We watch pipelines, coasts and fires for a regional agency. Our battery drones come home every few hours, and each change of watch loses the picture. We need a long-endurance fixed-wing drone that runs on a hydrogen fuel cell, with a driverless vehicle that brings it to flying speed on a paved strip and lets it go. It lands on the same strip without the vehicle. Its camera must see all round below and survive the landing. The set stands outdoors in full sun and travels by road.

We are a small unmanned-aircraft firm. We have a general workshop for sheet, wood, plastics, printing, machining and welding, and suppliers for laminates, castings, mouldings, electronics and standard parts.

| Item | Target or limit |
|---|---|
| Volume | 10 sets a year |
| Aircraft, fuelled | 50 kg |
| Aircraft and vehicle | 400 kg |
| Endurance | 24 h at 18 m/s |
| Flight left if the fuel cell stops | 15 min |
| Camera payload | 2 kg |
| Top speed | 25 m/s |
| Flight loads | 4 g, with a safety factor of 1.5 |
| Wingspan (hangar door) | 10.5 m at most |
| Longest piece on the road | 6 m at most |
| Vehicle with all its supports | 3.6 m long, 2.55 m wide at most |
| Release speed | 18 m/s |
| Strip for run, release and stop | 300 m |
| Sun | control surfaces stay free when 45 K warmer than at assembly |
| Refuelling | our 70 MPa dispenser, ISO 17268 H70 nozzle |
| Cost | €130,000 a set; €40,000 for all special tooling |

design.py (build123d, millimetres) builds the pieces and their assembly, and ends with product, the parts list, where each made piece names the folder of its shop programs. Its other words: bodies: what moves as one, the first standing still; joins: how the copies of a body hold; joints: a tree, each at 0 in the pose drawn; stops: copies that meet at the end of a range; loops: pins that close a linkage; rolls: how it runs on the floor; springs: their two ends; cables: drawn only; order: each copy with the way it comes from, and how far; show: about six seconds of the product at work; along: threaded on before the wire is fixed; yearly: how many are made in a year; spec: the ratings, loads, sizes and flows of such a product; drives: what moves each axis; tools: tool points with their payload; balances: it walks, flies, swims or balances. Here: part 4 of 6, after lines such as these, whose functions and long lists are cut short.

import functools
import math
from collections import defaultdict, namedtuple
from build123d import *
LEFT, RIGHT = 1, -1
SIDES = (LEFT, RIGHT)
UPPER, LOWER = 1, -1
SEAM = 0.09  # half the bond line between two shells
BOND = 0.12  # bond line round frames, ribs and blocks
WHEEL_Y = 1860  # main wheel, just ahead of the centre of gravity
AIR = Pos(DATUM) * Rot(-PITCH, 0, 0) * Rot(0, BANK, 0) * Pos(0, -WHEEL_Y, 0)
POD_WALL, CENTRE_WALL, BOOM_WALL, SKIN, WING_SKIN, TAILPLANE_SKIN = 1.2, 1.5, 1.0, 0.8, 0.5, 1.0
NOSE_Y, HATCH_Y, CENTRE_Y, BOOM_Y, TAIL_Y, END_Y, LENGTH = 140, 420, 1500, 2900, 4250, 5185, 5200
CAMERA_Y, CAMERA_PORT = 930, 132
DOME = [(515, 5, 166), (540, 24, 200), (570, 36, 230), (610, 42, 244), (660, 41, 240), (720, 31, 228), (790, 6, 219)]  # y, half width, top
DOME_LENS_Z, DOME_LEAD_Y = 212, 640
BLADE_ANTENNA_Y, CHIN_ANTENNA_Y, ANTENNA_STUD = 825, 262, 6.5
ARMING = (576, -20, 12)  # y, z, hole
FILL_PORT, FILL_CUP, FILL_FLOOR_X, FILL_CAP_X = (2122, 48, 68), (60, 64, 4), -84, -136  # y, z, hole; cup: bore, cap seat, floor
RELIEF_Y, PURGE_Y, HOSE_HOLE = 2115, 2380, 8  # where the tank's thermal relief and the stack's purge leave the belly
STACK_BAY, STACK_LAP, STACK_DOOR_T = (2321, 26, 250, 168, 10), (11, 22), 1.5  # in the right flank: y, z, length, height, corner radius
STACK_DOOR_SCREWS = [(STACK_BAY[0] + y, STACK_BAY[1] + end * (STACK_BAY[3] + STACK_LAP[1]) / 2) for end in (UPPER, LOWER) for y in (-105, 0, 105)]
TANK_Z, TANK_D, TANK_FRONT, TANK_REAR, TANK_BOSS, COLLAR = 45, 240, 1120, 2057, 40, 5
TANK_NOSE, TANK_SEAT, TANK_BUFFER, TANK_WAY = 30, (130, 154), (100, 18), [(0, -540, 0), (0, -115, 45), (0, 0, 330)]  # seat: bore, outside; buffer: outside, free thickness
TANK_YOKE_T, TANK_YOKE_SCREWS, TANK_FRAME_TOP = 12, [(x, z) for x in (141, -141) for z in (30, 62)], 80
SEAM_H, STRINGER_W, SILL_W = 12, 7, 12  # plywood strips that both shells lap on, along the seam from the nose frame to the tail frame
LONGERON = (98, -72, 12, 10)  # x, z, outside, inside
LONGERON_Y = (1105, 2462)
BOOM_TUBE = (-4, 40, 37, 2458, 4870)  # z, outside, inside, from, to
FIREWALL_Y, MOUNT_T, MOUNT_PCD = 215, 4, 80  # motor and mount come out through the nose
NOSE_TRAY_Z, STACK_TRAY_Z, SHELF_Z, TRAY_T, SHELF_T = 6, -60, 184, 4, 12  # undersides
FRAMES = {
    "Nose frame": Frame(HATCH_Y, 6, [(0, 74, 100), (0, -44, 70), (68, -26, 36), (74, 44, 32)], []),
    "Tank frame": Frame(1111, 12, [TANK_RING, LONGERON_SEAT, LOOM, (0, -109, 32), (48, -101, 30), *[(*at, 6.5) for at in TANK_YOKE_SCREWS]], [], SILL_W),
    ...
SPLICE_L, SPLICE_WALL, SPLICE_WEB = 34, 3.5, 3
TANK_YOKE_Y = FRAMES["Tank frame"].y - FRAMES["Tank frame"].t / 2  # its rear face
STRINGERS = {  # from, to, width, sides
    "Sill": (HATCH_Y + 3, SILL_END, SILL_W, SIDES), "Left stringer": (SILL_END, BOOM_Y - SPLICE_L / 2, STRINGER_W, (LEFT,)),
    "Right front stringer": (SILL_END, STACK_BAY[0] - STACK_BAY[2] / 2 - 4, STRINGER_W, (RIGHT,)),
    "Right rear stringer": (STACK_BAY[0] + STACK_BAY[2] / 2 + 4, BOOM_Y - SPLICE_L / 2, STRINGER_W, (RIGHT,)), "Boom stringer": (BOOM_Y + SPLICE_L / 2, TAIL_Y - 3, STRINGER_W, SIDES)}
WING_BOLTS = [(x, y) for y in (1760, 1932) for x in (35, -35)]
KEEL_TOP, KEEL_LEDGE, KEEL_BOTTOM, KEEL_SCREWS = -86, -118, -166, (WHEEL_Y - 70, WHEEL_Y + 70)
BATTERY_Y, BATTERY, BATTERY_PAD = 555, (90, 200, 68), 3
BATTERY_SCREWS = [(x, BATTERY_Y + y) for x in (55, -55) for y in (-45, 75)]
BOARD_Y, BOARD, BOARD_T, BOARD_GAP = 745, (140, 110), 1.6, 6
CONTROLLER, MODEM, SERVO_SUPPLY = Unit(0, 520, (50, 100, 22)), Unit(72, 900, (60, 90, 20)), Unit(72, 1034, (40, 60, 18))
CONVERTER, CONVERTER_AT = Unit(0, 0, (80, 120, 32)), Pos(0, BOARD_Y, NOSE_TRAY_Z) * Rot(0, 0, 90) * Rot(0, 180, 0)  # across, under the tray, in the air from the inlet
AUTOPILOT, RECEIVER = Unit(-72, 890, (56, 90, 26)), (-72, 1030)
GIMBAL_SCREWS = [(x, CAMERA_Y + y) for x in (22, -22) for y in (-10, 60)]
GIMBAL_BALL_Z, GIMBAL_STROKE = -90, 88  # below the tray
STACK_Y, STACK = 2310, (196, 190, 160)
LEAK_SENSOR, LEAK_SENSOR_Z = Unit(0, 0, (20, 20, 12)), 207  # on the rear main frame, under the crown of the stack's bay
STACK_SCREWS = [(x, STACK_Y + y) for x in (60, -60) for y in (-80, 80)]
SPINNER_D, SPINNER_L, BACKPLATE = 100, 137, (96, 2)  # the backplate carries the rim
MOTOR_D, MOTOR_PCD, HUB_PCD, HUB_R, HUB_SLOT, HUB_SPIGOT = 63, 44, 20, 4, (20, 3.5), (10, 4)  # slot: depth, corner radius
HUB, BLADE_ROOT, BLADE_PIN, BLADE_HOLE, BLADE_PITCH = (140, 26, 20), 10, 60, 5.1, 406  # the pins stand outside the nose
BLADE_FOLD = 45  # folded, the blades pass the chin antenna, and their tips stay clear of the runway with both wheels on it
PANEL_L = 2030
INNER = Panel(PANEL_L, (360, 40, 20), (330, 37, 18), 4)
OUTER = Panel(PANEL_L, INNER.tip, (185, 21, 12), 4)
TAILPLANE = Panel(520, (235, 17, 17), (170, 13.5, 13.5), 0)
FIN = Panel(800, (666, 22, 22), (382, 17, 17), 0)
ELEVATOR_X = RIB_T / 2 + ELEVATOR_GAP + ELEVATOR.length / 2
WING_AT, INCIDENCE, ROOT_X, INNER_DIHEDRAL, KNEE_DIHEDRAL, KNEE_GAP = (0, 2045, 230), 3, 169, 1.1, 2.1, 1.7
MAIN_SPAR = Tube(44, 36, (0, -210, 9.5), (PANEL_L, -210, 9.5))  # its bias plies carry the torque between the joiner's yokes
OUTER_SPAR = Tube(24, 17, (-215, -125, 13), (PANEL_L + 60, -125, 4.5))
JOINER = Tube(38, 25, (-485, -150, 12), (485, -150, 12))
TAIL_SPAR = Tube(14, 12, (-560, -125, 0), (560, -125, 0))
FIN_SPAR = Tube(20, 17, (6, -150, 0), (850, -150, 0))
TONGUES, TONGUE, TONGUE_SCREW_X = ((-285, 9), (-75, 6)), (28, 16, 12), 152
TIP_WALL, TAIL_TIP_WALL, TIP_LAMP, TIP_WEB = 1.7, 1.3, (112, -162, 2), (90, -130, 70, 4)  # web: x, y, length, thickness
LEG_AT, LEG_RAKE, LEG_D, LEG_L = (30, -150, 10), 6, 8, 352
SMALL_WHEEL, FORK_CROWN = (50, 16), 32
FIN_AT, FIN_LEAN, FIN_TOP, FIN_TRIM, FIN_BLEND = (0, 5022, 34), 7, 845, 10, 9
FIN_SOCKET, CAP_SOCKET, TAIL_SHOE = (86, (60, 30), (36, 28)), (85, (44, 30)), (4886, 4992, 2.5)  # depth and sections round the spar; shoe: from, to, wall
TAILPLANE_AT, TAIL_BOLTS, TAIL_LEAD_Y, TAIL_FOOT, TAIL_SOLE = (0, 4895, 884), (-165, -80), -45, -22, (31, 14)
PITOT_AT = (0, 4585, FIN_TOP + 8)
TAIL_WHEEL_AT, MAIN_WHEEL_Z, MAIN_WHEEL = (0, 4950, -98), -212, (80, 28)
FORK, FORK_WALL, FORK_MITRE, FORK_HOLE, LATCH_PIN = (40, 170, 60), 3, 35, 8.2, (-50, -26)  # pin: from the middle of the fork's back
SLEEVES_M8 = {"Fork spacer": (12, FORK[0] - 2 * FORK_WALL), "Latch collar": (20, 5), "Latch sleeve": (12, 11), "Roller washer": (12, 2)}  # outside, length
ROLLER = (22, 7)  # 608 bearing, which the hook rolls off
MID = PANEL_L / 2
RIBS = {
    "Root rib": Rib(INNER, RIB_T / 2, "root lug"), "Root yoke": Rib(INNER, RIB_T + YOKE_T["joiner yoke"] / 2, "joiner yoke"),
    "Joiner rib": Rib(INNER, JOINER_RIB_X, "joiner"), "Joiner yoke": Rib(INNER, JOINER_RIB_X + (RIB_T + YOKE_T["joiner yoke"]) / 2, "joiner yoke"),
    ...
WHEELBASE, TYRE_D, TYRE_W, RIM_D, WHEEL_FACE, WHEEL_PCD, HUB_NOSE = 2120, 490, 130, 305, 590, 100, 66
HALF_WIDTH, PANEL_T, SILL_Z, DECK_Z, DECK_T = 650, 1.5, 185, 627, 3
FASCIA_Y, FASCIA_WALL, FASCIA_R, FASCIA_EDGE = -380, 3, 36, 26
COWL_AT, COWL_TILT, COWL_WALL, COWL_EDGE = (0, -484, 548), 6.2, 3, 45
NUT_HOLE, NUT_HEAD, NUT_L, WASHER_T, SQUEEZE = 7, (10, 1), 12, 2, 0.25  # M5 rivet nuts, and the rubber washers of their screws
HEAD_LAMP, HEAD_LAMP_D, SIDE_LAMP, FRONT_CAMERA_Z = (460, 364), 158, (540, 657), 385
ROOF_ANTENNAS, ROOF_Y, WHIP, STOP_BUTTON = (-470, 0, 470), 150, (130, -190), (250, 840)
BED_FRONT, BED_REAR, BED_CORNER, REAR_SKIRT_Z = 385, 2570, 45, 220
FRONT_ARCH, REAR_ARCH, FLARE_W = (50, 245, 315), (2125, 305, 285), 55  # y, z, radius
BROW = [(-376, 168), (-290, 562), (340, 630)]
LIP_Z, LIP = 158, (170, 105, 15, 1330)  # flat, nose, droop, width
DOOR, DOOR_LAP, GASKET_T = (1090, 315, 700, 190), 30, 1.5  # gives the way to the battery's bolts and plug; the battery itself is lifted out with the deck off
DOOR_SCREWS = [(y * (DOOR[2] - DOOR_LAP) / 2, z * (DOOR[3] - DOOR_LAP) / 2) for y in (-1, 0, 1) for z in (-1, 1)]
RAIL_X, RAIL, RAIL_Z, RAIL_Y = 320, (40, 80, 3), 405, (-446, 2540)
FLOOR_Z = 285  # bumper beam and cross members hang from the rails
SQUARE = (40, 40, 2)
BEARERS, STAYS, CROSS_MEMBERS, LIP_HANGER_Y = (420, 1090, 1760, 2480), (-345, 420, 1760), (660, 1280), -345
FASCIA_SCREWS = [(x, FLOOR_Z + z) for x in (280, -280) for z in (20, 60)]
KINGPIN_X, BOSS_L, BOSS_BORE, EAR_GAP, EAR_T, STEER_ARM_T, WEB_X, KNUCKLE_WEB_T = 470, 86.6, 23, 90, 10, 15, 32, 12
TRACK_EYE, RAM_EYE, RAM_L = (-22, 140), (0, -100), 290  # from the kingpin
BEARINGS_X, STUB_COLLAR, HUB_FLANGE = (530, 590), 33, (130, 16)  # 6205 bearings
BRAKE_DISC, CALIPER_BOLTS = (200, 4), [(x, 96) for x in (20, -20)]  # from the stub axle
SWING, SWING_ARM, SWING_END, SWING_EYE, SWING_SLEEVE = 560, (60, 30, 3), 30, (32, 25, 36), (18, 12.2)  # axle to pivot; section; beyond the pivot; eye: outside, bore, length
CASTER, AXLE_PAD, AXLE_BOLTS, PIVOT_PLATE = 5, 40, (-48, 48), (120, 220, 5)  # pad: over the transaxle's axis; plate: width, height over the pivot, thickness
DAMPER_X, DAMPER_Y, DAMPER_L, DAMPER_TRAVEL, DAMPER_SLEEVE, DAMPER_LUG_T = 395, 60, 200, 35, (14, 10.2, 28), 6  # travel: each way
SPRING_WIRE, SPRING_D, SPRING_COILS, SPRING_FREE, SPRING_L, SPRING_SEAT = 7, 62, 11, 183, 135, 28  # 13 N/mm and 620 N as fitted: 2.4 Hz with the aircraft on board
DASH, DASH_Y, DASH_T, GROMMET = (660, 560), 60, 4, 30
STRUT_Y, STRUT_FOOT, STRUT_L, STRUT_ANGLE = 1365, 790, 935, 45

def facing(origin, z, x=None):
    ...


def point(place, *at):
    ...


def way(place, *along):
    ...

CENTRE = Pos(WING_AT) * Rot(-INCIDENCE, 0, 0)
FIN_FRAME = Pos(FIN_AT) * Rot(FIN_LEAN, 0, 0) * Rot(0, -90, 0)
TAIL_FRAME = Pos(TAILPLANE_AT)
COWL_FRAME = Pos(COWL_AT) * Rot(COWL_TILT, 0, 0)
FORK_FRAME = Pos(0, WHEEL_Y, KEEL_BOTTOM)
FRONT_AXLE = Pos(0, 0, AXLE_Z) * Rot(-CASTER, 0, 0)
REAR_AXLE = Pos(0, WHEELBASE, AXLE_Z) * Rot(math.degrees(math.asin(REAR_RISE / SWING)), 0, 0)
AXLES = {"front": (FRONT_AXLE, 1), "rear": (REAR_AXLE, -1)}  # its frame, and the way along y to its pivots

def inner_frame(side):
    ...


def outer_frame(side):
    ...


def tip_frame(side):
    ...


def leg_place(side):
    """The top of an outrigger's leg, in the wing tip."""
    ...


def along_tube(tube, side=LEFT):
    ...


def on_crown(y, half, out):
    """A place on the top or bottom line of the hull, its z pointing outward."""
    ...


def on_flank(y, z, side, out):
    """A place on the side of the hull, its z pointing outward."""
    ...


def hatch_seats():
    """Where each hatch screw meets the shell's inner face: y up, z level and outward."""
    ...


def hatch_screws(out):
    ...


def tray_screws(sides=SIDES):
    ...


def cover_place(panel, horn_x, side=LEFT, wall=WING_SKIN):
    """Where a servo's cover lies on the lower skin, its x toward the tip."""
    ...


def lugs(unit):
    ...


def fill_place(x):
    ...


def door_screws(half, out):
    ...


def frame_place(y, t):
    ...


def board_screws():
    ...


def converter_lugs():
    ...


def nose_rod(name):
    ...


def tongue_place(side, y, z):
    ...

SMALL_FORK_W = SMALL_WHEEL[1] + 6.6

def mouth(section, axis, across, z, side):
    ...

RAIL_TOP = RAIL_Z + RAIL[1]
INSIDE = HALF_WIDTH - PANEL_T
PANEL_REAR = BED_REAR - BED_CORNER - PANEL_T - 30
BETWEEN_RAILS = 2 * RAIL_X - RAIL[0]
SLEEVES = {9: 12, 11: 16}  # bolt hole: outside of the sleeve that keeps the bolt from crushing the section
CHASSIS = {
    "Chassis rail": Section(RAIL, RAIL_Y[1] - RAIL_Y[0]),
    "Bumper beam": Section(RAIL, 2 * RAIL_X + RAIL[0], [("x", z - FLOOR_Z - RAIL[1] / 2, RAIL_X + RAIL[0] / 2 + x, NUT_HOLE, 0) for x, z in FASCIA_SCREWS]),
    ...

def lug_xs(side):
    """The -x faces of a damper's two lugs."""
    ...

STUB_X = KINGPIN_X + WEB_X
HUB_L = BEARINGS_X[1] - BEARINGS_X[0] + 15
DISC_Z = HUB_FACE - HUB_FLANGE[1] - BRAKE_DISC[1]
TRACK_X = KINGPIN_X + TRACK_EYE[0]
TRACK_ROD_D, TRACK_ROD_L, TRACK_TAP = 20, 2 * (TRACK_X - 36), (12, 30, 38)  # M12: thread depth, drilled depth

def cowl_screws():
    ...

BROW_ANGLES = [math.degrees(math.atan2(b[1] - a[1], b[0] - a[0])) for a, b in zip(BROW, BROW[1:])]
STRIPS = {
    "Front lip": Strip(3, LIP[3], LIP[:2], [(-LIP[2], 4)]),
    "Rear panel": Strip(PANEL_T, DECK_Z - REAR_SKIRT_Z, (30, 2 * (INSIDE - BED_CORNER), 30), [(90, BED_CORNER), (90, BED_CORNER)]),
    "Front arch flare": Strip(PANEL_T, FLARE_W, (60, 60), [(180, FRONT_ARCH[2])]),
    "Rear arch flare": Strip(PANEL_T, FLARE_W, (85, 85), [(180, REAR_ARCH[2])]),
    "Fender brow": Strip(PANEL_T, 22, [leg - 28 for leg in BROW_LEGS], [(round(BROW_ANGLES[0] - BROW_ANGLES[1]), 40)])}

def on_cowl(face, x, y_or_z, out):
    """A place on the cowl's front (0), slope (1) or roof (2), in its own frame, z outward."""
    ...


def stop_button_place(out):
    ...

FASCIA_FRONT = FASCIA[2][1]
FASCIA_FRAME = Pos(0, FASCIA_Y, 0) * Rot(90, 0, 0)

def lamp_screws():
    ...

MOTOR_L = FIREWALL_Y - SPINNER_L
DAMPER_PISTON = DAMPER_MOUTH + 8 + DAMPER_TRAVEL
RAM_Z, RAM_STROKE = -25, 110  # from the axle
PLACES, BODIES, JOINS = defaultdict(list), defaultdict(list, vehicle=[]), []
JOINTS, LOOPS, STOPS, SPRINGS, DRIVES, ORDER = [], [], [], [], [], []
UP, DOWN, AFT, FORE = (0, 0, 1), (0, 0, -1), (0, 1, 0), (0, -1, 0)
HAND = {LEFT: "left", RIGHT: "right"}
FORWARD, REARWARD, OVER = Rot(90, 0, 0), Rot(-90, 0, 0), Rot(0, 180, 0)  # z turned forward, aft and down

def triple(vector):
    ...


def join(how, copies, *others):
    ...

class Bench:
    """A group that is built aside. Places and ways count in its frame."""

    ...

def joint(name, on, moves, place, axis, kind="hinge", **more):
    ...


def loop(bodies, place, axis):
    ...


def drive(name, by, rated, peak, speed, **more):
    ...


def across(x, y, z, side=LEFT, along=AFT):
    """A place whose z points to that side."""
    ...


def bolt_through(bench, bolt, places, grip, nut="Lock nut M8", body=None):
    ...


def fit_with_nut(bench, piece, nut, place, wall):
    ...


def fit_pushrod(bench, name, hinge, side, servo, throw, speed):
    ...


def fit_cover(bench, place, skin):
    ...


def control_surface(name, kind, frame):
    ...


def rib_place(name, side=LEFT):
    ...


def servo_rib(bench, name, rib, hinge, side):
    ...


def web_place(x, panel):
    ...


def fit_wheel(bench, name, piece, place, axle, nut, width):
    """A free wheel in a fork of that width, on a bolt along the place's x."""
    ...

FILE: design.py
# ---- Wings
def wing_panel(panel, side):
    inner = panel is INNER
    title, name = f"{HAND[side].title()} {'inner' if inner else 'outer'}", f"{HAND[side]} {'flap' if inner else 'aileron'}"
    bench = Bench(f"{title} panel".lower(), "aircraft", AIR * (inner_frame(side) if inner else outer_frame(side)))
    hinge, own = Pos(side * MID, 0, panel.hinge_z), [rib for rib in RIBS if RIBS[rib].panel is panel]
    axis = along_tube(MAIN_SPAR if inner else OUTER_SPAR, side)
    spar, ribs = bench.put("Main spar" if inner else "Outer spar", axis), {}
    for rib in own:
        travel = PANEL_L - RIBS[rib].x + 110
        if "servo" in RIBS[rib].kind:
            group, ribs[rib], servo = servo_rib(bench, name, rib, hinge, side)
            bench.take(group, way(axis, *UP), travel)
        else:
            ribs[rib] = bench.put(rib, rib_place(rib, side), way(axis, *UP), travel)
    every = sum(ribs.values(), [])
    join("glue", every, *spar)
    if inner:
        for at in TONGUES:
            tongue = inner_frame(side).inverse() * tongue_place(side, *at)
            bench.put("Root tongue", tongue, way(tongue, 1, 0, 0), 30, glue=ribs["Root rib"])
    web = bench.put("Wing web", web_place(side * MID, panel), AFT)
    bed = bench.put(f"{title} lower core", Pos(0, 0, -SEAM), DOWN, 70, glue=spar)
    fill = bench.put(f"{title} upper core", Pos(0, 0, SEAM), travel=70, glue=spar + bed)
    lower = bench.put(f"{title} lower skin", Pos(0, 0, -SEAM), DOWN, 70, glue=every + web + bed)
    bench.put(f"{title} upper skin", Pos(0, 0, SEAM), travel=70, glue=lower + every + web + fill)
    fit_cover(bench, cover_place(panel, MID, side), lower)
    bench.take(control_surface(name, "Flap", bench.frame * hinge), AFT, 60)
    bench.put("Wing hinge wire", hinge * across(0, 0, 0, side), travel=PANEL_L + 10, glue=ribs[own[0] if inner else own[-1]])  # fast in one lug, free to grow in the others
    fit_pushrod(bench, name, hinge, side, servo, *(([-40, 0], 60) if inner else ([-17, 22], 250)))
    return bench, ribs, spar


def wing(side):
    (inner, inner_ribs, _), (outer, outer_ribs, spar) = wing_panel(INNER, side), wing_panel(OUTER, side)
    for at in TONGUES:
        tongue = inner_frame(side).inverse() * tongue_place(side, *at) * Pos(TONGUE_SCREW_X - ROOT_X, 0, TONGUE[2] / 2)
        inner.put("Insert M4", tongue, travel=10, press=[f"Root tongue-{len(PLACES['Insert M4']) + 1}"])
    tip, leg = outer_frame(side).inverse() * tip_frame(side), leg_place(side)
    outward = way(along_tube(OUTER_SPAR, side), *UP)
    cap = outer.put(f"{HAND[side].title()} wing tip", tip, outward, 80, glue=spar + outer_ribs["Tip rib"])
    outer.put(f"{HAND[side].title()} tip lamp", tip * Pos(side * TIP_LAMP[0], *TIP_LAMP[1:]) * FORWARD, glue=cap)
    tube = outer.put("Outrigger leg", tip * leg, way(leg, *DOWN), glue=cap)
    axle = tip * leg * Pos(0, 0, -LEG_L - FORK_CROWN)
    outer.put("Outrigger fork", axle, way(leg, *DOWN), glue=tube)
    fit_wheel(outer, f"{HAND[side]} outrigger wheel", "Small wheel", axle, "Screw M4x30", "Lock nut M4", SMALL_FORK_W)
    inner.take(outer, way(inner.frame.inverse() * outer.frame, *outward), 240)
    join("glue", spar, *inner_ribs["Stub yoke"], *inner_ribs["Knee yoke"])
    return inner


def wing_centre():
    bench = Bench("wing centre", "aircraft", AIR)
    centre = bench.put("Wing centre", Location())
    bench.put("Centre trailing edge", Location(), way(CENTRE, *AFT), glue=centre)
    bench.put("Wing joiner", CENTRE * along_tube(JOINER), travel=700, glue=centre)
    return bench


def tailplane():
    bench = Bench("tailplane", "aircraft", AIR * TAIL_FRAME)
    spar = bench.put("Tailplane spar", along_tube(TAIL_SPAR))
    block = bench.put("Tailplane block", Location(), (1, 0, 0), 580)
    ribs, ends, servos = [*block], [], {}
    for side in SIDES:
        ribs += bench.put("Inner elevator rib", rib_place("Inner elevator rib", side), (side, 0, 0), 480)
        group, rib, servos[side] = servo_rib(bench, f"{HAND[side]} elevator", "Elevator servo rib", Pos(side * ELEVATOR_X, 0, 0), side)
        bench.take(group, (side, 0, 0), 360)
        ribs += bench.put("Outer elevator rib", rib_place("Outer elevator rib", side), (side, 0, 0), 220)
        ends += bench.put("Tailplane rib", rib_place("Tailplane rib", side), (side, 0, 0), 60)
        ribs += rib + ends[-1:]
    join("glue", ribs, *spar)
    web = bench.put("Tailplane web", web_place(0, TAILPLANE), AFT)
    lower = bench.put("Tailplane lower skin", Pos(0, 0, -SEAM), DOWN, 50, glue=ribs + web)
    rods = bench.put("Tailplane nose rod", [along_tube(nose_rod("Tailplane nose rod"), side) for side in SIDES], UP, glue=lower)
    bench.put("Tailplane upper skin", Pos(0, 0, SEAM), glue=lower + ribs + web + rods)
    for side in SIDES:
        bench.take(control_surface(f"{HAND[side]} elevator", "Elevator", bench.frame * Pos(side * ELEVATOR_X, 0, 0)), AFT, 60)
    bench.put("Elevator hinge wire", across(0, 0, 0), travel=2 * TAILPLANE.length + 10, glue=block)
    for side, end in zip(SIDES, ends):
        fit_cover(bench, cover_place(TAILPLANE, ELEVATOR_X, side, TAILPLANE_SKIN), lower)
        fit_pushrod(bench, f"{HAND[side]} elevator", Pos(side * ELEVATOR_X, 0, 0), side, servos[side], [-25, 25], 250)
        bench.put("Tailplane tip", Rot(0, 90 - side * 90, 0) * Pos(TAILPLANE.length + 2 * SEAM, 0, 0), (side, 0, 0), 50, glue=spar + [end])
    return bench


# ---- Fuselage
TRAY_TOP, STACK_TOP = NOSE_TRAY_Z + TRAY_T, STACK_TRAY_Z + TRAY_T
BOARD_Z = TRAY_TOP + BOARD_GAP
GIMBAL = Pos(0, CAMERA_Y, NOSE_TRAY_Z)
NECK = Pos(0, TANK_REAR + 20, TANK_Z) * REARWARD
MOTOR = Pos(0, FIREWALL_Y, 0) * FORWARD
LEAK_SENSOR_AT = Pos(0, FRAMES["Rear main frame"].y + FRAMES["Rear main frame"].t / 2, LEAK_SENSOR_Z) * REARWARD * Rot(0, 0, 90)
DOME_CAMERA = Pos(0, DOME[1][0] + 6, DOME_LENS_Z) * FORWARD

def nose_tray():
    bench = Bench("nose tray", "aircraft", AIR)
    board = bench.put("Nose tray", Pos(0, 0, NOSE_TRAY_Z))
    camera = bench.unit([("Gimbal frame", None), ("Gimbal carriage", "camera carriage"), ("Gimbal yoke", "camera yoke"), ("Gimbal ball", "camera", Pos(0, 0, GIMBAL_BALL_Z))], GIMBAL, DOWN)
    bench.put("Screw M3x8", [Pos(*at, TRAY_TOP) for at in GIMBAL_SCREWS], travel=12)
    joint("camera lift", "aircraft", "camera carriage", AIR * GIMBAL * Pos(0, 80, -15), DOWN, "slide", range=[0, GIMBAL_STROKE])
    joint("camera pan", "camera carriage", "camera yoke", AIR * GIMBAL * Pos(0, 0, -20), UP)
    joint("camera tilt", "camera yoke", "camera", AIR * GIMBAL * Pos(0, 0, GIMBAL_BALL_Z), (-1, 0, 0), range=[0, 100])
    drive("camera lift", camera[:2], 60, 100, 30, brake=True)
    drive("camera pan", camera[1:3], 0.2, 0.3, 60)
    drive("camera tilt", camera[2:], 0.2, 0.3, 60)
    bench.put("Motor controller", Pos(*CONTROLLER[:2], NOSE_TRAY_Z) * OVER)
    bench.put("Stack converter", CONVERTER_AT)
    bolt_through(bench, "Sunk screw", [Pos(*at, TRAY_TOP) for at in lugs(CONTROLLER) + converter_lugs()], TRAY_T + 5.5, "Lock nut M3")
    bench.put("Battery pad", Pos(0, BATTERY_Y, TRAY_TOP), glue=board)
    bench.put("Flight battery", Pos(0, BATTERY_Y, TRAY_TOP + BATTERY_PAD))
    bench.put("Battery clamp", Pos(0, BATTERY_Y, TRAY_TOP), travel=80)
    bolt_through(bench, "Screw M3x12", [Pos(*at, TRAY_TOP + 3) for at in BATTERY_SCREWS], TRAY_T + 3, "Lock nut M3")
    bench.put("Board spacer", [Pos(*at, TRAY_TOP) for at in board_screws()])
    bench.put("Power board", Pos(0, BOARD_Y, BOARD_Z))
    bolt_through(bench, "Screw M3x16", [Pos(*at, BOARD_Z + BOARD_T) for at in board_screws()], TRAY_T + BOARD_GAP + BOARD_T, "Lock nut M3")
    for piece, unit in (("Modem", MODEM), ("Servo supply", SERVO_SUPPLY)):
        bench.put(piece, Pos(*unit[:2], TRAY_TOP))
        bolt_through(bench, "Screw M3x12", [Pos(*at, TRAY_TOP + 2.5) for at in lugs(unit)], TRAY_T + 2.5, "Lock nut M3")
    pad = bench.put("Damper pad", Pos(*AUTOPILOT[:2], TRAY_TOP), glue=board)
    bench.put("Autopilot", Pos(*AUTOPILOT[:2], TRAY_TOP + 5), glue=pad)  # pads and receiver are self-adhesive, and peel off
    bench.put("Satellite receiver", Pos(*RECEIVER, TRAY_TOP), glue=board)
    return bench


def stringer_place(side):
    return Rot(0, 90 - side * 90, 0) * Pos(0, 0, -SEAM_H / 2)


def sill(side):
    bench = Bench(f"{HAND[side]} sill", "aircraft", AIR)
    rail = bench.put("Sill", stringer_place(side))
    bench.put("Tee nut", [Pos(*at, -SEAM_H / 2) * OVER for at in tray_screws((side,))], travel=15, press=rail)
    for seat, screw in zip(hatch_seats(), hatch_screws(-0.4)):
        if side * seat.position.X > 0:
            bench.put("Insert M4", screw, travel=10, press=bench.put("Hatch block", seat, UP, glue=rail))
    return bench, rail


def core():
    """The frames, trays, tubes and stringers that the shells close round."""
    bench, frames = Bench("core", "aircraft", AIR), {}

    def frame(name, come, travel, seats):
        frames[name] = bench.put(name, frame_place(*FRAMES[name][:2]), come, travel, glue=seats)
        return frames[name]

    def collar(name):
        bench.put("Tank collar", Pos(0, 0, TANK_Z) * frame_place(FRAMES[name].y, 10), FORE, 20, glue=frames[name])

    frame("Front main frame", FORE, 20, [])
    collar("Front main frame")
    shelf = Bench("wing shelf", "aircraft", AIR)
    deck = shelf.put("Wing shelf", Pos(0, 0, SHELF_Z))
    shelf.put("Tee nut", [Pos(*at, SHELF_Z) * OVER for at in WING_BOLTS], travel=15, press=deck)
    bench.take(shelf, AFT, 20)
    join("glue", deck, *frames["Front main frame"])
    bench.put("Tank seat", Pos(0, TANK_REAR, TANK_Z) * FORWARD, travel=420, glue=frame("Rear main frame", AFT, 40, deck))
    bench.put("Leak sensor", LEAK_SENSOR_AT)
    bench.put("Tapping screw", [LEAK_SENSOR_AT * Pos(*at, 2.5) for at in lugs(LEAK_SENSOR)], travel=15)
    stack = Bench("stack tray", "aircraft", AIR)
    floor = stack.put("Stack tray", Pos(0, 0, STACK_TRAY_Z))
    stack.put("Fuel cell", Pos(0, STACK_Y, STACK_TOP))
    stack.put("Screw M4x10", [Pos(*at, STACK_TRAY_Z) * OVER for at in STACK_SCREWS], travel=15)
    bench.take(stack, AFT, 150)
    join("glue", floor, *frames["Rear main frame"])
    frame("Stack frame", AFT, 20, floor)
    frame("Rear saddle frame", DOWN, 20, floor)
    x, z = LONGERON[:2]
    tubes = bench.put("Longeron", [Pos(side * x, LONGERON_Y[0], z) * REARWARD for side in SIDES], FORE, 1400, glue=sum(frames.values(), []))
    frame("Hatch frame", FORE, 420, tubes)
    collar("Hatch frame")
    frame("Front saddle frame", FORE, 130, tubes)
    bench.put("Tee nut", [Pos(x, TANK_YOKE_Y + FRAMES["Tank frame"].t, z) * REARWARD for x, z in TANK_YOKE_SCREWS], travel=15, press=frame("Tank frame", FORE, 30, tubes))
    sills = []
    for side in SIDES:
        group, rail = sill(side)
        bench.take(group, (side, 0, 0), 60)
        sills += rail
    join("glue", sills, *frames["Tank frame"], *frames["Hatch frame"])
    frame("Nose frame", FORE, 20, sills)
    boom = bench.put("Boom tube", Pos(0, BOOM_TUBE[3], BOOM_TUBE[0]) * REARWARD, glue=frames["Stack frame"])
    hoop = bench.put("Boom frame", Location(), AFT, BOOM_TUBE[4] - BOOM_Y + SPLICE_L, glue=boom)
    for name in ("Middle boom frame", "Tail frame"):
        frame(name, AFT, BOOM_TUBE[4] - FRAMES[name].y + 10, boom)
    for name, (front, rear, _, sides) in STRINGERS.items():
        for side in sides if name != "Sill" else ():
            bench.put(name, stringer_place(side), (side, 0, 0), 30, glue=[frames[at][0] for at in FRAMES if front - 4 < FRAMES[at].y < rear + 4 and "saddle" not in at])
    root = bench.put("Fin root block", Location(), AFT, 120, glue=boom)
    return bench, root


def fit_tank(bench):
    """Through the open hatch. The tank is turned in its collars until the regulator's unions face their pipes, and then the yoke goes on."""
    tank = Bench("tank", "aircraft", AIR)
    tank.put("Hydrogen tank", Pos(0, TANK_FRONT, TANK_Z) * REARWARD)
    tank.put("Regulator", NECK)
    bench.take(tank)
    bench.reroute(*[triple(way(AIR, *move)) for move in TANK_WAY])
    yoke = Bench("tank yoke", "aircraft", AIR)
    yoke.put("Tank buffer", Pos(0, TANK_YOKE_Y, TANK_Z) * REARWARD, glue=yoke.put("Tank yoke", Pos(0, TANK_YOKE_Y, 0) * FORWARD))
    bench.take(yoke)
    bench.reroute(triple(way(AIR, 0, -45, 0)), triple(way(AIR, 0, 0, 300)))
    bench.put("Screw M5x25", [Pos(x, TANK_YOKE_Y - TANK_YOKE_T, z) * FORWARD for x, z in TANK_YOKE_SCREWS], travel=30)


def fin(bench, root):
    """Its spar, ribs and servo, before the tail shells go on."""
    bench.frame, hinge = AIR * FIN_FRAME, Pos(FIN.length / 2, 0, 0)
    spar = bench.put("Fin spar", along_tube(FIN_SPAR), travel=60, glue=root)
    hinged = bench.put("Lower fin rib", rib_place("Lower fin rib"), travel=770)
    group, rib, servo = servo_rib(bench, "rudder", "Rudder servo rib", hinge, LEFT)
    bench.take(group, (1, 0, 0), 500)
    hinged += bench.put("Upper fin rib", rib_place("Upper fin rib"), travel=170)
    join("glue", hinged + rib, *spar)
    web = bench.put("Fin web", web_place(FIN.length / 2, FIN), AFT, glue=hinged + rib)
    bench.frame = AIR
    right = bench.put("Right tail shell", Pos(-SEAM, 0, 0), (-1, 0, 0), 80, glue=hinged + rib + web + root + ["Tail frame-1"])
    rod = bench.put("Fin nose rod", FIN_FRAME * along_tube(nose_rod("Fin nose rod")), (1, 0, 0), glue=right)
    plug = bench.put("Tail plug", Location(), (1, 0, 0), glue=right)
    left = bench.put("Left tail shell", Pos(SEAM, 0, 0), (1, 0, 0), 80, glue=hinged + rib + web + right + plug + rod + root + ["Tail frame-1"])
    crown = Bench("fin cap", "aircraft", AIR)
    cap = crown.put("Fin cap", Location())
    crown.put("Tee nut", [Pos(0, TAILPLANE_AT[1] + y, FIN_TOP + 2 * SEAM) * OVER for y in TAIL_BOLTS], travel=15, press=cap)
    bench.take(crown, way(FIN_FRAME, 1, 0, 0), CAP_SOCKET[0] + 30)
    join("glue", cap, *spar, *left, *right)
    bench.put("Pitot probe", Pos(PITOT_AT) * FORWARD, glue=cap)
    bench.put("Tail fork", Location(), DOWN, glue=left + right)
    fit_wheel(bench, "tail wheel", "Small wheel", Pos(TAIL_WHEEL_AT), "Screw M4x30", "Lock nut M4", SMALL_FORK_W)
    bench.frame = AIR * FIN_FRAME
    bench.take(control_surface("rudder", "Rudder", bench.frame * hinge), AFT, 60)
    bench.put("Rudder hinge wire", hinge * across(0, 0, 0), travel=FIN.length + 60, glue=hinged[:1])
    fit_cover(bench, cover_place(FIN, FIN.length / 2, wall=SKIN), left)
    fit_pushrod(bench, "rudder", hinge, LEFT, servo, [-30, 30], 250)
    bench.frame = AIR


def power_plant():
    bench = Bench("power plant", "aircraft", AIR * MOTOR)
    bench.put("Motor mount", Pos(0, 0, -MOUNT_T))
    motor = bench.unit([("Motor base", None), ("Motor windings", None), ("Motor bell", "propeller")], Location())
    bench.put("Screw M4x10", [at * Pos(0, 0, -MOUNT_T) * OVER for at in PolarLocations(MOTOR_PCD / 2, 4, 45)], travel=15)
    wall = bench.put("Firewall", MOTOR.inverse(), DOWN)
    bench.put("Insert M4", [at * Pos(0, 0, -MOUNT_T - 6) * OVER for at in PolarLocations(MOUNT_PCD / 2, 4, 45)], press=wall)
    bench.put("Screw M4x10", list(PolarLocations(MOUNT_PCD / 2, 4, 45)), travel=15)
    joint("propeller", "aircraft", "propeller", bench.frame * Pos(0, 0, MOTOR_L / 2), UP)
    drive("propeller", [motor[0], motor[2]], 5, 7, 27000)
    return bench, wall


def propeller():
    """The blades are held out by their spin. When the controller brakes the motor the air folds them, and it parks them level."""
    bench = Bench("propeller", "propeller", AIR * MOTOR * Pos(0, 0, MOTOR_L + BACKPLATE[1]))
    hub = bench.put("Propeller hub", Location())
    for name, turn in (("first blade", Rot(0, 0, 0)), ("second blade", Rot(0, 0, 180))):
        pin = turn * Pos(BLADE_PIN, 0, HUB[2] / 2)
        blade = bench.put("Propeller blade", pin, way(pin, 1, 0, 0), body=name)
        bench.put("Screw M5x35", pin * Pos(0, HUB[1] / 2, 0) * REARWARD)
        bench.put("Lock nut M5", pin * Pos(0, -HUB[1] / 2, 0) * FORWARD, travel=15)
        joint(name, "propeller", name, bench.frame * pin, (0, 1, 0), range=[0, BLADE_FOLD], holds_by="load")
        STOPS.extend({"joint": name, "at": at, "between": blade + hub} for at in (0, BLADE_FOLD))
    return bench


def hatch():
    bench = Bench("hatch", "aircraft", AIR)
    lid = bench.put("Hatch", Pos(0, 0, SEAM))
    dome = bench.put("Dome", Location(), glue=lid)
    bench.put("Dome camera", DOME_CAMERA, glue=dome)
    fit_with_nut(bench, "Blade antenna", "Antenna nut", on_crown(BLADE_ANTENNA_Y, UPPER, POD_WALL), POD_WALL + 0.08)
    return bench


def fit_door_rail(bench, piece, half, shell):
    group = Bench(piece.lower(), "aircraft", AIR)
    rail = group.put(piece, Location())
    group.put("Insert M4", door_screws(half, -0.6), travel=10, press=rail)
    bench.take(group, (0, 0, -half), 150)
    join("glue", rail, *shell)


def latch_pin(bench):
    """A screw through the main fork. Its sleeve drops into the cradle's catch, and the hook shuts over its roller."""
    x = FORK[0] / 2
    bench.put("Fork spacer", FORK_FRAME * across(FORK_WALL - x, *LATCH_PIN), DOWN, 50)
    bench.put("Screw M8x75", FORK_FRAME * across(x, *LATCH_PIN, RIGHT), travel=90)
    for piece in ("Latch collar", "Latch sleeve"):
        bench.put(piece, FORK_FRAME * across(x, *LATCH_PIN))
        x += SLEEVES_M8[piece][1]
    seat = FORK_FRAME * across(x, *LATCH_PIN)
    bench.unit([("Roller inner ring", None), ("Roller outer ring", "latch roller")], seat, travel=25)
    bench.put("Roller washer", seat * Pos(0, 0, ROLLER[1]), travel=20)
    bench.put("Lock nut M8", seat * Pos(0, 0, ROLLER[1] + SLEEVES_M8["Roller washer"][1]), travel=20)
    joint("latch roller", "aircraft", "latch roller", AIR * seat * Pos(0, 0, ROLLER[1] / 2), UP)


def aircraft():
    wings = {side: wing(side) for side in SIDES}
    bench, root = core()
    fin(bench, root)

    def ribs(*names):
        return [f"{name} frame-1" for name in names]
    low, high = Pos(0, 0, -SEAM), Pos(0, 0, SEAM)
    laps = ribs("Boom", "Middle boom", "Tail") + ["Boom stringer-1", "Boom stringer-2"]
    boom = bench.put("Boom belly", low, DOWN, 130, glue=laps)
    bench.put("Boom back", high, UP, 130, glue=boom + laps)
    keel = Bench("centre belly", "aircraft", AIR)
    belly = keel.put("Centre belly", low)
    block = keel.put("Keel block", Location(), glue=belly)
    keel.put("Insert M5", [Pos(0, y, KEEL_LEDGE) for y in KEEL_SCREWS], travel=50, press=block)
    keel.put("Keel fairing", Location(), DOWN, glue=belly)
    keel.put("Hose grommet", [on_crown(y, LOWER, CENTRE_WALL) for y in (RELIEF_Y, PURGE_Y)], travel=10)
    fit_door_rail(keel, "Lower door rail", LOWER, belly)
    bench.take(keel, DOWN, 160)
    middle = ribs("Hatch", "Front main", "Rear main", "Stack", "Boom") + [f"{name} stringer-1" for name in ("Left", "Right front", "Right rear")] + ["Sill-1", "Sill-2"]
    join("glue", belly + block, *middle[1:3])
    join("glue", belly, middle[0], *middle[3:], *ribs("Rear saddle"))
    spine = Bench("centre back", "aircraft", AIR)
    back = spine.put("Centre back", high)
    fit_door_rail(spine, "Upper door rail", UPPER, back)
    bench.take(spine, UP, 270)
    join("glue", back, *belly, *middle)
    bench.put("Stack door", Location(), (-1, 0, 0))
    bench.put("Hatch screw", [on_flank(*at, RIGHT, CENTRE_WALL + BOND + STACK_DOOR_T) for at in STACK_DOOR_SCREWS])
    for side in SIDES:
        bench.put(f"{HAND[side].title()} vent", high, (side, 0, 0), 60, glue=back)
    port = Bench("fill port", "aircraft", AIR * high)
    cup = port.put("Fill cup", Location())
    fit_with_nut(port, "Fill receptacle", "Panel nut M16", fill_place(FILL_FLOOR_X), FILL_CUP[2])
    port.put("Fill port plug", fill_place(FILL_CAP_X), press=cup)
    bench.take(port, (RIGHT, 0, 0), 100)
    join("glue", cup, *back)
    nose = Bench("nose belly", "aircraft", AIR)
    chin = nose.put("Nose belly", low)
    nose.put("Port collar", Location(), travel=150, glue=chin)
    fit_with_nut(nose, "Chin antenna", "Antenna nut", on_crown(CHIN_ANTENNA_Y, LOWER, POD_WALL), POD_WALL + 0.1)
    fit_with_nut(nose, "Arming switch", "Panel nut M12", low * on_flank(*ARMING[:2], LEFT, POD_WALL), POD_WALL + 0.2)
    bench.take(nose, DOWN, 160)
    join("glue", chin, *ribs("Nose", "Tank", "Front saddle", "Hatch"), "Sill-1", "Sill-2")
    plant, wall = power_plant()
    bench.take(plant)
    join("glue", wall, *chin)
    bench.put("Nose cowl", high, UP, 150, glue=chin + wall + ribs("Nose"))
    seat = MOTOR * Pos(0, 0, MOTOR_L)
    hub = seat * Pos(0, 0, BACKPLATE[1])
    bench.put("Backplate", seat, body="propeller")
    bench.take(propeller(), FORE, 30)
    bench.put("Screw M4x30", [hub * at * Pos(0, 0, HUB[2]) for at in PolarLocations(HUB_PCD / 2, 4, 45)], body="propeller")
    bench.put("Spinner", seat, body="propeller")
    bench.put("Screw M4x16", hub * Pos(0, 0, HUB[2] + 6), travel=SPINNER_L, body="propeller")
    fit_tank(bench)
    bench.take(nose_tray(), UP, 420)
    bench.put("Screw M5x20", [Pos(*at, TRAY_TOP) for at in tray_screws()], travel=25)
    bench.take(hatch(), UP, 270)
    bench.put("Hatch washer", hatch_screws(POD_WALL))
    bench.put("Hatch screw", hatch_screws(POD_WALL + 1.5 * (1 - SQUEEZE)))
    bench.put("Main fork", FORK_FRAME, DOWN)
    bench.put("Screw M5x50", [Pos(0, y, KEEL_BOTTOM - FORK_WALL) * OVER for y in KEEL_SCREWS], travel=70)
    latch_pin(bench)
    fit_wheel(bench, "main wheel", "Main wheel", Pos(0, WHEEL_Y, MAIN_WHEEL_Z), "Screw M8x50", "Lock nut M8", FORK[0])
    bench.take(wing_centre())
    bench.put("Screw M5x20", [Pos(*at, SHELF_Z + SHELF_T + 6) for at in WING_BOLTS], travel=110)
    for side in SIDES:
        bench.take(wings[side], (side, 0, 0), JOINER.end[0] - ROOT_X + 10)
        bench.put("Screw M4x10", [tongue_place(side, *at) * Pos(TONGUE_SCREW_X - ROOT_X, 0, TONGUE[2] / 2 + 4) for at in TONGUES], travel=50)
    bench.take(tailplane())
    bench.put("Screw M5x30", [TAIL_FRAME * Pos(0, y, TAIL_FOOT + 12) for y in TAIL_BOLTS], travel=60)
    return bench


# ---- Launch vehicle
DASH_TOP = RAIL_TOP + DASH_T
ARM_TOP = -EAR_GAP / 2
PACK_AT = (0, sum(CROSS_MEMBERS) / 2, FLOOR_Z + SQUARE[1])
RAM = Pos(KINGPIN_X - RAM_L, RAM_EYE[1], RAM_Z)


def crosswise(long, y, z, x=0):
    """A section that runs across the vehicle, its x forward."""
    return facing((x + long / 2, y, z), (-1, 0, 0), FORE)


def fit_sleeves(bench, sections):
    for name, (size, _, holes, _) in sections.items():
        for axis, offset, z, d, side in (hole for hole in holes if hole[-1]):
            bench.put(f"Crush sleeve {SLEEVES[d]}", [place * mouth(size, axis, offset, z, side) for place in PLACES[name]], travel=size[1] + 5)


def swing_pivot(end):
    frame, toward = AXLES[end]
    return frame.position + Vector(0, toward * SWING, 0)


def damper_foot(end, side):
    frame, toward = AXLES[end]
    return point(frame, side * DAMPER_X, -toward * DAMPER_Y, 0)


def swing_range(end):
    """From the angles at which the dampers are shut and fully drawn."""
    foot = damper_foot(end, 0) - swing_pivot(end)
    a, b = foot.length, (foot + Vector(0, 0, DAMPER_L)).length
    shut, fitted, drawn = (math.degrees(math.acos((a * a + b * b - (DAMPER_L + k * DAMPER_TRAVEL) ** 2) / (2 * a * b))) for k in (-1, 0, 1))
    return sorted(round(AXLES[end][1] * (angle - fitted), 3) for angle in (shut, drawn))


def chassis():
    bench, long = Bench("chassis", "vehicle"), {name: section.long for name, section in CHASSIS.items()}
    middle = RAIL_Z + RAIL[1] / 2
    dash = bench.put("Dash plate", Pos(0, DASH_Y, RAIL_TOP))
    rails = bench.put("Chassis rail", [Pos(side * RAIL_X, RAIL_Y[1], middle) * FORWARD for side in SIDES], DOWN, weld=dash)
    posts, drops, stays, hangers = [], [], {}, []
    for side, rail in zip(SIDES, rails):
        posts.append(bench.put("Deck post", [Pos(side * RAIL_X, y, RAIL_TOP) for y in BEARERS], weld=[rail]))
        drops.append(bench.put("Frame hanger", [Pos(side * RAIL_X, y, RAIL_Z) * OVER for y in (RAIL_Y[0] + SQUARE[0] / 2, *CROSS_MEMBERS)], weld=[rail]))
        stays[side] = bench.put("Sill stay", [across(RAIL_X + RAIL[0] / 2, y, middle, side) for y in STAYS], weld=[rail])
        hangers += bench.put("Lip hanger", Pos(side * RAIL_X, LIP_HANGER_Y, RAIL_Z) * OVER, weld=[rail])
        for end, (_, toward) in AXLES.items():
            pivot, (_, y, z) = swing_pivot(end), damper_foot(end, side) + Vector(0, 0, DAMPER_L)
            bench.put("Pivot plate", [facing((side * RAIL_X + out * RAIL[0] / 2, pivot.Y, pivot.Z), (out, 0, 0), UP) for out in SIDES], weld=[rail])
            post = bench.put("Damper post", across(RAIL_X + RAIL[0] / 2, y + toward * DAMPER_Y, z, side), weld=[rail])
            bench.put("Damper lug", [across(x, y, z, along=(0, toward, 0)) for x in lug_xs(side)], (0, -toward, 0), weld=post)
    front, *pairs = zip(*drops)
    bumper = bench.put("Bumper beam", crosswise(long["Bumper beam"], RAIL_Y[0] - RAIL[0] / 2, FLOOR_Z + RAIL[1] / 2), FORE, weld=front)
    for y, pair in zip(CROSS_MEMBERS, pairs):
        bench.put("Cross member", crosswise(BETWEEN_RAILS, y, FLOOR_Z + SQUARE[1] / 2), DOWN, 50, weld=pair)
    bearers = [bench.put("Deck bearer", crosswise(2 * INSIDE, y, DECK_Z - SQUARE[1] / 2), UP, weld=pair)[0] for y, *pair in zip(BEARERS, *posts)]
    bench.put("Front lip", facing((0, LIP_HANGER_Y + 25, LIP_Z), UP, FORE), DOWN, weld=hangers)
    panels = []
    for side in SIDES:
        outward = (side, 0, 0)
        panel = bench.put("Side panel", across(side * (INSIDE + PANEL_T / 2) - PANEL_T / 2, 0, 0), outward, weld=stays[side] + bearers)
        for piece, (y, z, r) in (("Front arch flare", FRONT_ARCH), ("Rear arch flare", REAR_ARCH)):
            bench.put(piece, facing((side * (HALF_WIDTH + 5), y - r - PANEL_T, z - STRIPS[piece].legs[0]), AFT, UP), outward, weld=panel)
        rise = math.radians(BROW_ANGLES[0])
        brow = facing((side * (HALF_WIDTH + STRIPS["Fender brow"].wide / 2), *BROW[0]), (0, math.sin(rise), -math.cos(rise)), (0, math.cos(rise), math.sin(rise)))
        bench.put("Fender brow", brow, outward, weld=panel)
        panels += panel
    bench.put("Rear panel", facing((HALF_WIDTH, PANEL_REAR, (DECK_Z + REAR_SKIRT_Z) / 2), (-1, 0, 0), AFT), AFT, 90, weld=panels)
    fit_sleeves(bench, CHASSIS)
    bench.put("Rivet nut", [FASCIA_FRAME * Pos(*at, FASCIA_FRONT - FASCIA_WALL - NUT_HEAD[1]) for at in FASCIA_SCREWS], travel=15, crimp=bumper)
    holes = [*[(at.Y, at.Z) for at in cowl_screws()], *[(DOOR[0] + y, DOOR[1] + z) for y, z in DOOR_SCREWS]]
    for side, panel in zip(SIDES, panels):
        bench.put("Rivet nut", [across(HALF_WIDTH, *at, side) for at in holes], travel=15, crimp=[panel])
    return bench


def fit_road_wheel(bench, name, face):
    bench.unit([("Wheel rim", name), ("Tyre", name)], face, travel=150)
    bench.put("Wheel bolt", [face * at * Pos(0, 0, 5) for at in PolarLocations(WHEEL_PCD / 2, 4, 45)], body=name)
    bench.put("Hub cap", face * Pos(0, 0, 5), body=name, press=[BODIES[name][0]])


def front_corner(bench, side):
    knuckle, wheel = f"{HAND[side]} knuckle", f"{HAND[side]} front wheel"
    pivot = Pos(side * KINGPIN_X, 0, 0)

    def plate(z, t):
        return pivot * Pos(0, 0, z + t / 2) * Rot(0, 90 - side * 90, 0) * Pos(0, 0, -t / 2)
    bench.put("Kingpin bush", [pivot * turn * Pos(0, 0, BOSS_L / 2) for turn in (Rot(0, 0, 0), OVER)], press=[f"Kingpin boss-{SIDES.index(side) + 1}"])
    group, stub = Bench(knuckle, knuckle, FRONT_AXLE), across(STUB_X, 0, 0, side, (0, side, 0))
    web = group.put("Knuckle web", stub)
    group.put("Stub axle", stub, weld=web)
    group.put("Knuckle ear", plate(EAR_GAP / 2, EAR_T), (-side, 0, 0), weld=web)
    group.put("Steering arm", plate(-EAR_GAP / 2 - STEER_ARM_T, STEER_ARM_T), (-side, 0, 0), weld=web)
    bench.take(group, (side, 0, 0), 80)
    bench.put("Kingpin", pivot * Pos(0, 0, -EAR_GAP / 2), travel=130, body=knuckle)
    bench.put("Jam nut M16", pivot * Pos(0, 0, -EAR_GAP / 2 - STEER_ARM_T) * OVER, travel=15, body=knuckle)
    seat = across(BEARINGS_X[0], 0, 0, side)
    hub = Bench(f"{HAND[side]} hub", wheel, FRONT_AXLE * seat)
    body = hub.put("Wheel hub", Location())
    inner = hub.unit([("Bearing outer ring", None), ("Bearing inner ring", knuckle)], Location(), DOWN, 20)
    hub.put("Bearing spacer", Pos(0, 0, 15), travel=70, body=knuckle)
    outer = hub.unit([("Bearing outer ring", None), ("Bearing inner ring", knuckle)], Pos(0, 0, HUB_L - 15), UP, 20)
    join("press", [inner[0], outer[0]], *body)
    hub.put("Brake disc", Pos(0, 0, DISC_Z), DOWN, 50)
    hub.put("Screw M8x16", [at * Pos(0, 0, DISC_Z) * OVER for at in PolarLocations(WHEEL_PCD / 2, 4)], travel=60)
    bench.take(hub, (side, 0, 0), 90)
    bench.put("Hub washer", seat * Pos(0, 0, HUB_L), body=knuckle)
    bench.put("Bolt M10x25", seat * Pos(0, 0, HUB_L + 2.5), body=knuckle)
    bench.put("Brake caliper", stub, UP, 50, body=knuckle)
    bench.put("Bolt M8x25", [stub * Pos(*at) * OVER for at in CALIPER_BOLTS], body=knuckle)
    joint("steering" if side == LEFT else "right kingpin", bench.body, knuckle, FRONT_AXLE * pivot, UP, **({"range": [-30, 30]} if side == LEFT else {}))
    joint(wheel, knuckle, wheel, hub.frame * Pos(0, 0, HUB_L / 2), (0, 0, side))


def steering(bench):
    eyes = {side: Pos(side * TRACK_X, TRACK_EYE[1], ARM_TOP + 8) for side in SIDES}
    rod = Bench("track rod", "track rod", FRONT_AXLE)
    rod.put("Track rod", across(0, TRACK_EYE[1], ARM_TOP + 8))
    for side in SIDES:
        end = Bench(f"{HAND[side]} rod end", rod.body, FRONT_AXLE)
        end.unit([("Rod end", None), ("Rod end ball", f"{HAND[side]} knuckle")], eyes[side] * Rot(0, 0, 90 + side * 90))
        end.put("Jam nut M12", across(TRACK_ROD_L / 2, TRACK_EYE[1], ARM_TOP + 8, side), (-side, 0, 0), 30)
        rod.take(end, (side, 0, 0), 30)
    bench.take(rod, AFT, 60)
    for side in SIDES:
        bench.put("Bolt M12x40", eyes[side] * Pos(0, 0, 8), travel=50, body=f"{HAND[side]} knuckle")
        bench.put("Jam nut M12", eyes[side] * Pos(0, 0, -8 - STEER_ARM_T) * OVER, travel=15, body=f"{HAND[side]} knuckle")
    ram = bench.unit([("Steering ram", "steering ram"), ("Ram rod", "ram rod")], RAM, FORE)
    bench.put("Ram pin", RAM * Pos(0, 0, -15), travel=50)
    bench.put("Ram pin", RAM * Pos(RAM_L, 0, ARM_TOP - RAM_Z), travel=50, body="left knuckle")
    joint("track rod", "left knuckle", "track rod", FRONT_AXLE * eyes[LEFT], UP)
    loop(["track rod", "right knuckle"], FRONT_AXLE * eyes[RIGHT], UP)
    joint("steering ram", bench.body, "steering ram", FRONT_AXLE * RAM, UP)
    joint("ram rod", "steering ram", "ram rod", FRONT_AXLE * RAM * Pos(RAM_L / 2, 0, 0), (1, 0, 0), "slide")
    loop(["ram rod", "left knuckle"], FRONT_AXLE * RAM * Pos(RAM_L, 0, 0), UP)
    drive("steering", ram, 150, 200, 15, brake=True)


def swing_arm(end, side, along):
    """An arm with its eye; along: the way from the pivot to the axle."""
    bench = Bench(f"{HAND[side]} {end} arm", f"{end} axle")
    pivot = swing_pivot(end) + Vector(side * RAIL_X, 0, 0)
    arm = bench.put(f"{end.title()} arm", facing(pivot - along * SWING_END, along, Vector(UP) - along * along.Z))
    return bench, arm, bench.put("Arm eye", across(pivot.X - SWING_EYE[2] / 2, pivot.Y, pivot.Z), weld=arm)


def fit_bush(bench, end, side, eye):
    pivot = swing_pivot(end)
    place = bench.frame.inverse() * across(RAIL_X - RAIL[0] / 2, pivot.Y, pivot.Z, side)
    join("press", bench.unit([("Arm bush", None, Pos(0, 0, (RAIL[0] - SWING_EYE[2]) / 2)), ("Bush sleeve", "vehicle")], place)[:1], *eye)


def front_axle():
    bench, eyes = Bench("front axle", "front axle", FRONT_AXLE), {}
    beam = bench.put("Axle beam", crosswise(CHASSIS["Axle beam"].long, 0, 0))
    bench.put("Kingpin boss", [Pos(side * KINGPIN_X, 0, 0) for side in SIDES], travel=100, weld=beam)
    bench.put("Ram bracket", RAM * Pos(0, 0, -15 - STEER_ARM_T), DOWN, weld=beam)
    for side in SIDES:
        bench.put("Damper lug", [across(x, -DAMPER_Y, 0) for x in lug_xs(side)], FORE, weld=beam)
        group, arm, eyes[side] = swing_arm("front", side, Vector(FORE))
        bench.take(group, AFT)
        join("weld", arm, *beam)
    for side in SIDES:
        fit_bush(bench, "front", side, eyes[side])
        front_corner(bench, side)
    steering(bench)
    return bench


def rear_axle():
    bench = Bench("rear axle", "rear axle", REAR_AXLE)
    axle, *shafts = bench.unit([("Transaxle", None), *[("Half shaft", f"{HAND[side]} rear wheel", across(WHEEL_FACE, 0, 0, side)) for side in SIDES]], Location())
    for side, shaft in zip(SIDES, shafts):
        group, _, eye = swing_arm("rear", side, way(REAR_AXLE, *AFT))
        fit_bush(group, "rear", side, eye)
        bench.take(group)
        for y in AXLE_BOLTS:
            top = Pos(side * RAIL_X, y, AXLE_PAD + SWING_ARM[0])
            bench.put("Crush sleeve 16", top, travel=SWING_ARM[0] + 5)
            bench.put("Bolt M10x80", top, travel=90)
        joint(f"{HAND[side]} rear wheel", bench.body, f"{HAND[side]} rear wheel", REAR_AXLE * Pos(side * (WHEEL_FACE - 50), 0, 0), (1, 0, 0))
        drive(f"{HAND[side]} rear wheel", [axle, shaft], 120, 300, 4700, brake=True)
    return bench


def fit_damper(bench, end, side):
    name, axle, foot, sleeve = f"{HAND[side]} {end} damper", f"{end} axle", Pos(damper_foot(end, side)), DAMPER_SLEEVE[2]
    group = Bench(name, name, foot)
    rod, body, *_ = group.unit([("Damper rod", f"{name} rod"), ("Damper body", None),
                                ("Damper sleeve", axle, across(-sleeve / 2, 0, 0)), ("Damper sleeve", "vehicle", across(-sleeve / 2, 0, DAMPER_L))], Location())
    spring, = group.put("Coil spring", Pos(0, 0, SPRING_SEAT), travel=DAMPER_L, body="vehicle")
    group.put("Spring nut", Pos(0, 0, SPRING_SEAT + SPRING_L), travel=60)
    bench.take(group, (0, -AXLES[end][1], 0.3), 50)
    for z, owner in ((0, axle), (DAMPER_L, "vehicle")):
        bolt_through(bench, "Bolt M10x55", [foot * across(sleeve / 2 + DAMPER_LUG_T, 0, z, side)], sleeve + 2 * DAMPER_LUG_T, "Lock nut M10", owner)
    joint(name, "vehicle", name, foot * Pos(0, 0, DAMPER_L), (1, 0, 0))
    joint(f"{name} rod", name, f"{name} rod", foot * Pos(0, 0, DAMPER_PISTON), UP, "slide")
    loop([f"{name} rod", axle], foot, (1, 0, 0))
    SPRINGS.append({"copy": spring, "from": [f"{name} rod", triple(point(foot, 0, 0, SPRING_SEAT))], "to": [name, triple(point(foot, 0, 0, SPRING_SEAT + SPRING_L))]})
    return [rod, body]

def hang_axle(bench, end, build):
    pivot, reach = swing_pivot(end), RAIL[0] / 2 + PIVOT_PLATE[2]
    joint(f"{end} suspension", "vehicle", f"{end} axle", Pos(pivot), (1, 0, 0), range=swing_range(end))
    bench.take(build(), DOWN, 240)
    bolt_through(bench, "Bolt M12x70", [across(RAIL_X + reach, pivot.Y, pivot.Z, side) for side in SIDES], 2 * reach, "Lock nut M12")
    dampers = [fit_damper(bench, end, side) for side in SIDES]
    STOPS.extend({"joint": f"{end} suspension", "at": at, "between": dampers[0]} for at in swing_range(end))


def sealed_screws(bench, washers, screws):
    bench.put("Sealing washer", washers)
    bench.put("Panel screw", [place * Pos(0, 0, WASHER_T * (1 - SQUEEZE)) for place in screws])


def cowl():
    bench = Bench("cowl", "vehicle", COWL_FRAME)
    bench.put("Cowl", Location())
    for side in SIDES:
        fit_with_nut(bench, "Side lamp", "Panel nut M12", on_cowl(0, side * SIDE_LAMP[0], SIDE_LAMP[1], COWL_WALL), COWL_WALL)
    for x in ROOF_ANTENNAS:
        fit_with_nut(bench, "Roof antenna", "Panel nut M12", on_cowl(2, x, ROOF_Y, COWL_WALL), COWL_WALL)
    fit_with_nut(bench, "Whip antenna", "Antenna nut", on_cowl(1, *WHIP, COWL_WALL), COWL_WALL)
    bench.unit([("Stop button", None), ("Stop button head", None)], stop_button_place(COWL_WALL))
    bench.put("Panel nut M22", stop_button_place(0) * OVER, travel=50)
    return bench


def fascia():
    bench = Bench("fascia", "vehicle", FASCIA_FRAME)
    bench.put("Fascia", Location())
    for side in SIDES:
        bench.unit([("Head lamp", None), ("Head lamp glass", None)], Pos(side * HEAD_LAMP[0], HEAD_LAMP[1], FASCIA_FRONT), DOWN, 140)
    bench.put("Lamp screw", [Pos(*at, FASCIA_FRONT) for at in lamp_screws()])
    fit_with_nut(bench, "Front camera", "Panel nut M20", Pos(0, FRONT_CAMERA_Z, FASCIA_FRONT), FASCIA_WALL)
    return bench


def strut_frame(side):
    return facing((0, STRUT_Y, STRUT_FOOT), (side, 0, 1), (-side, 0, 1))
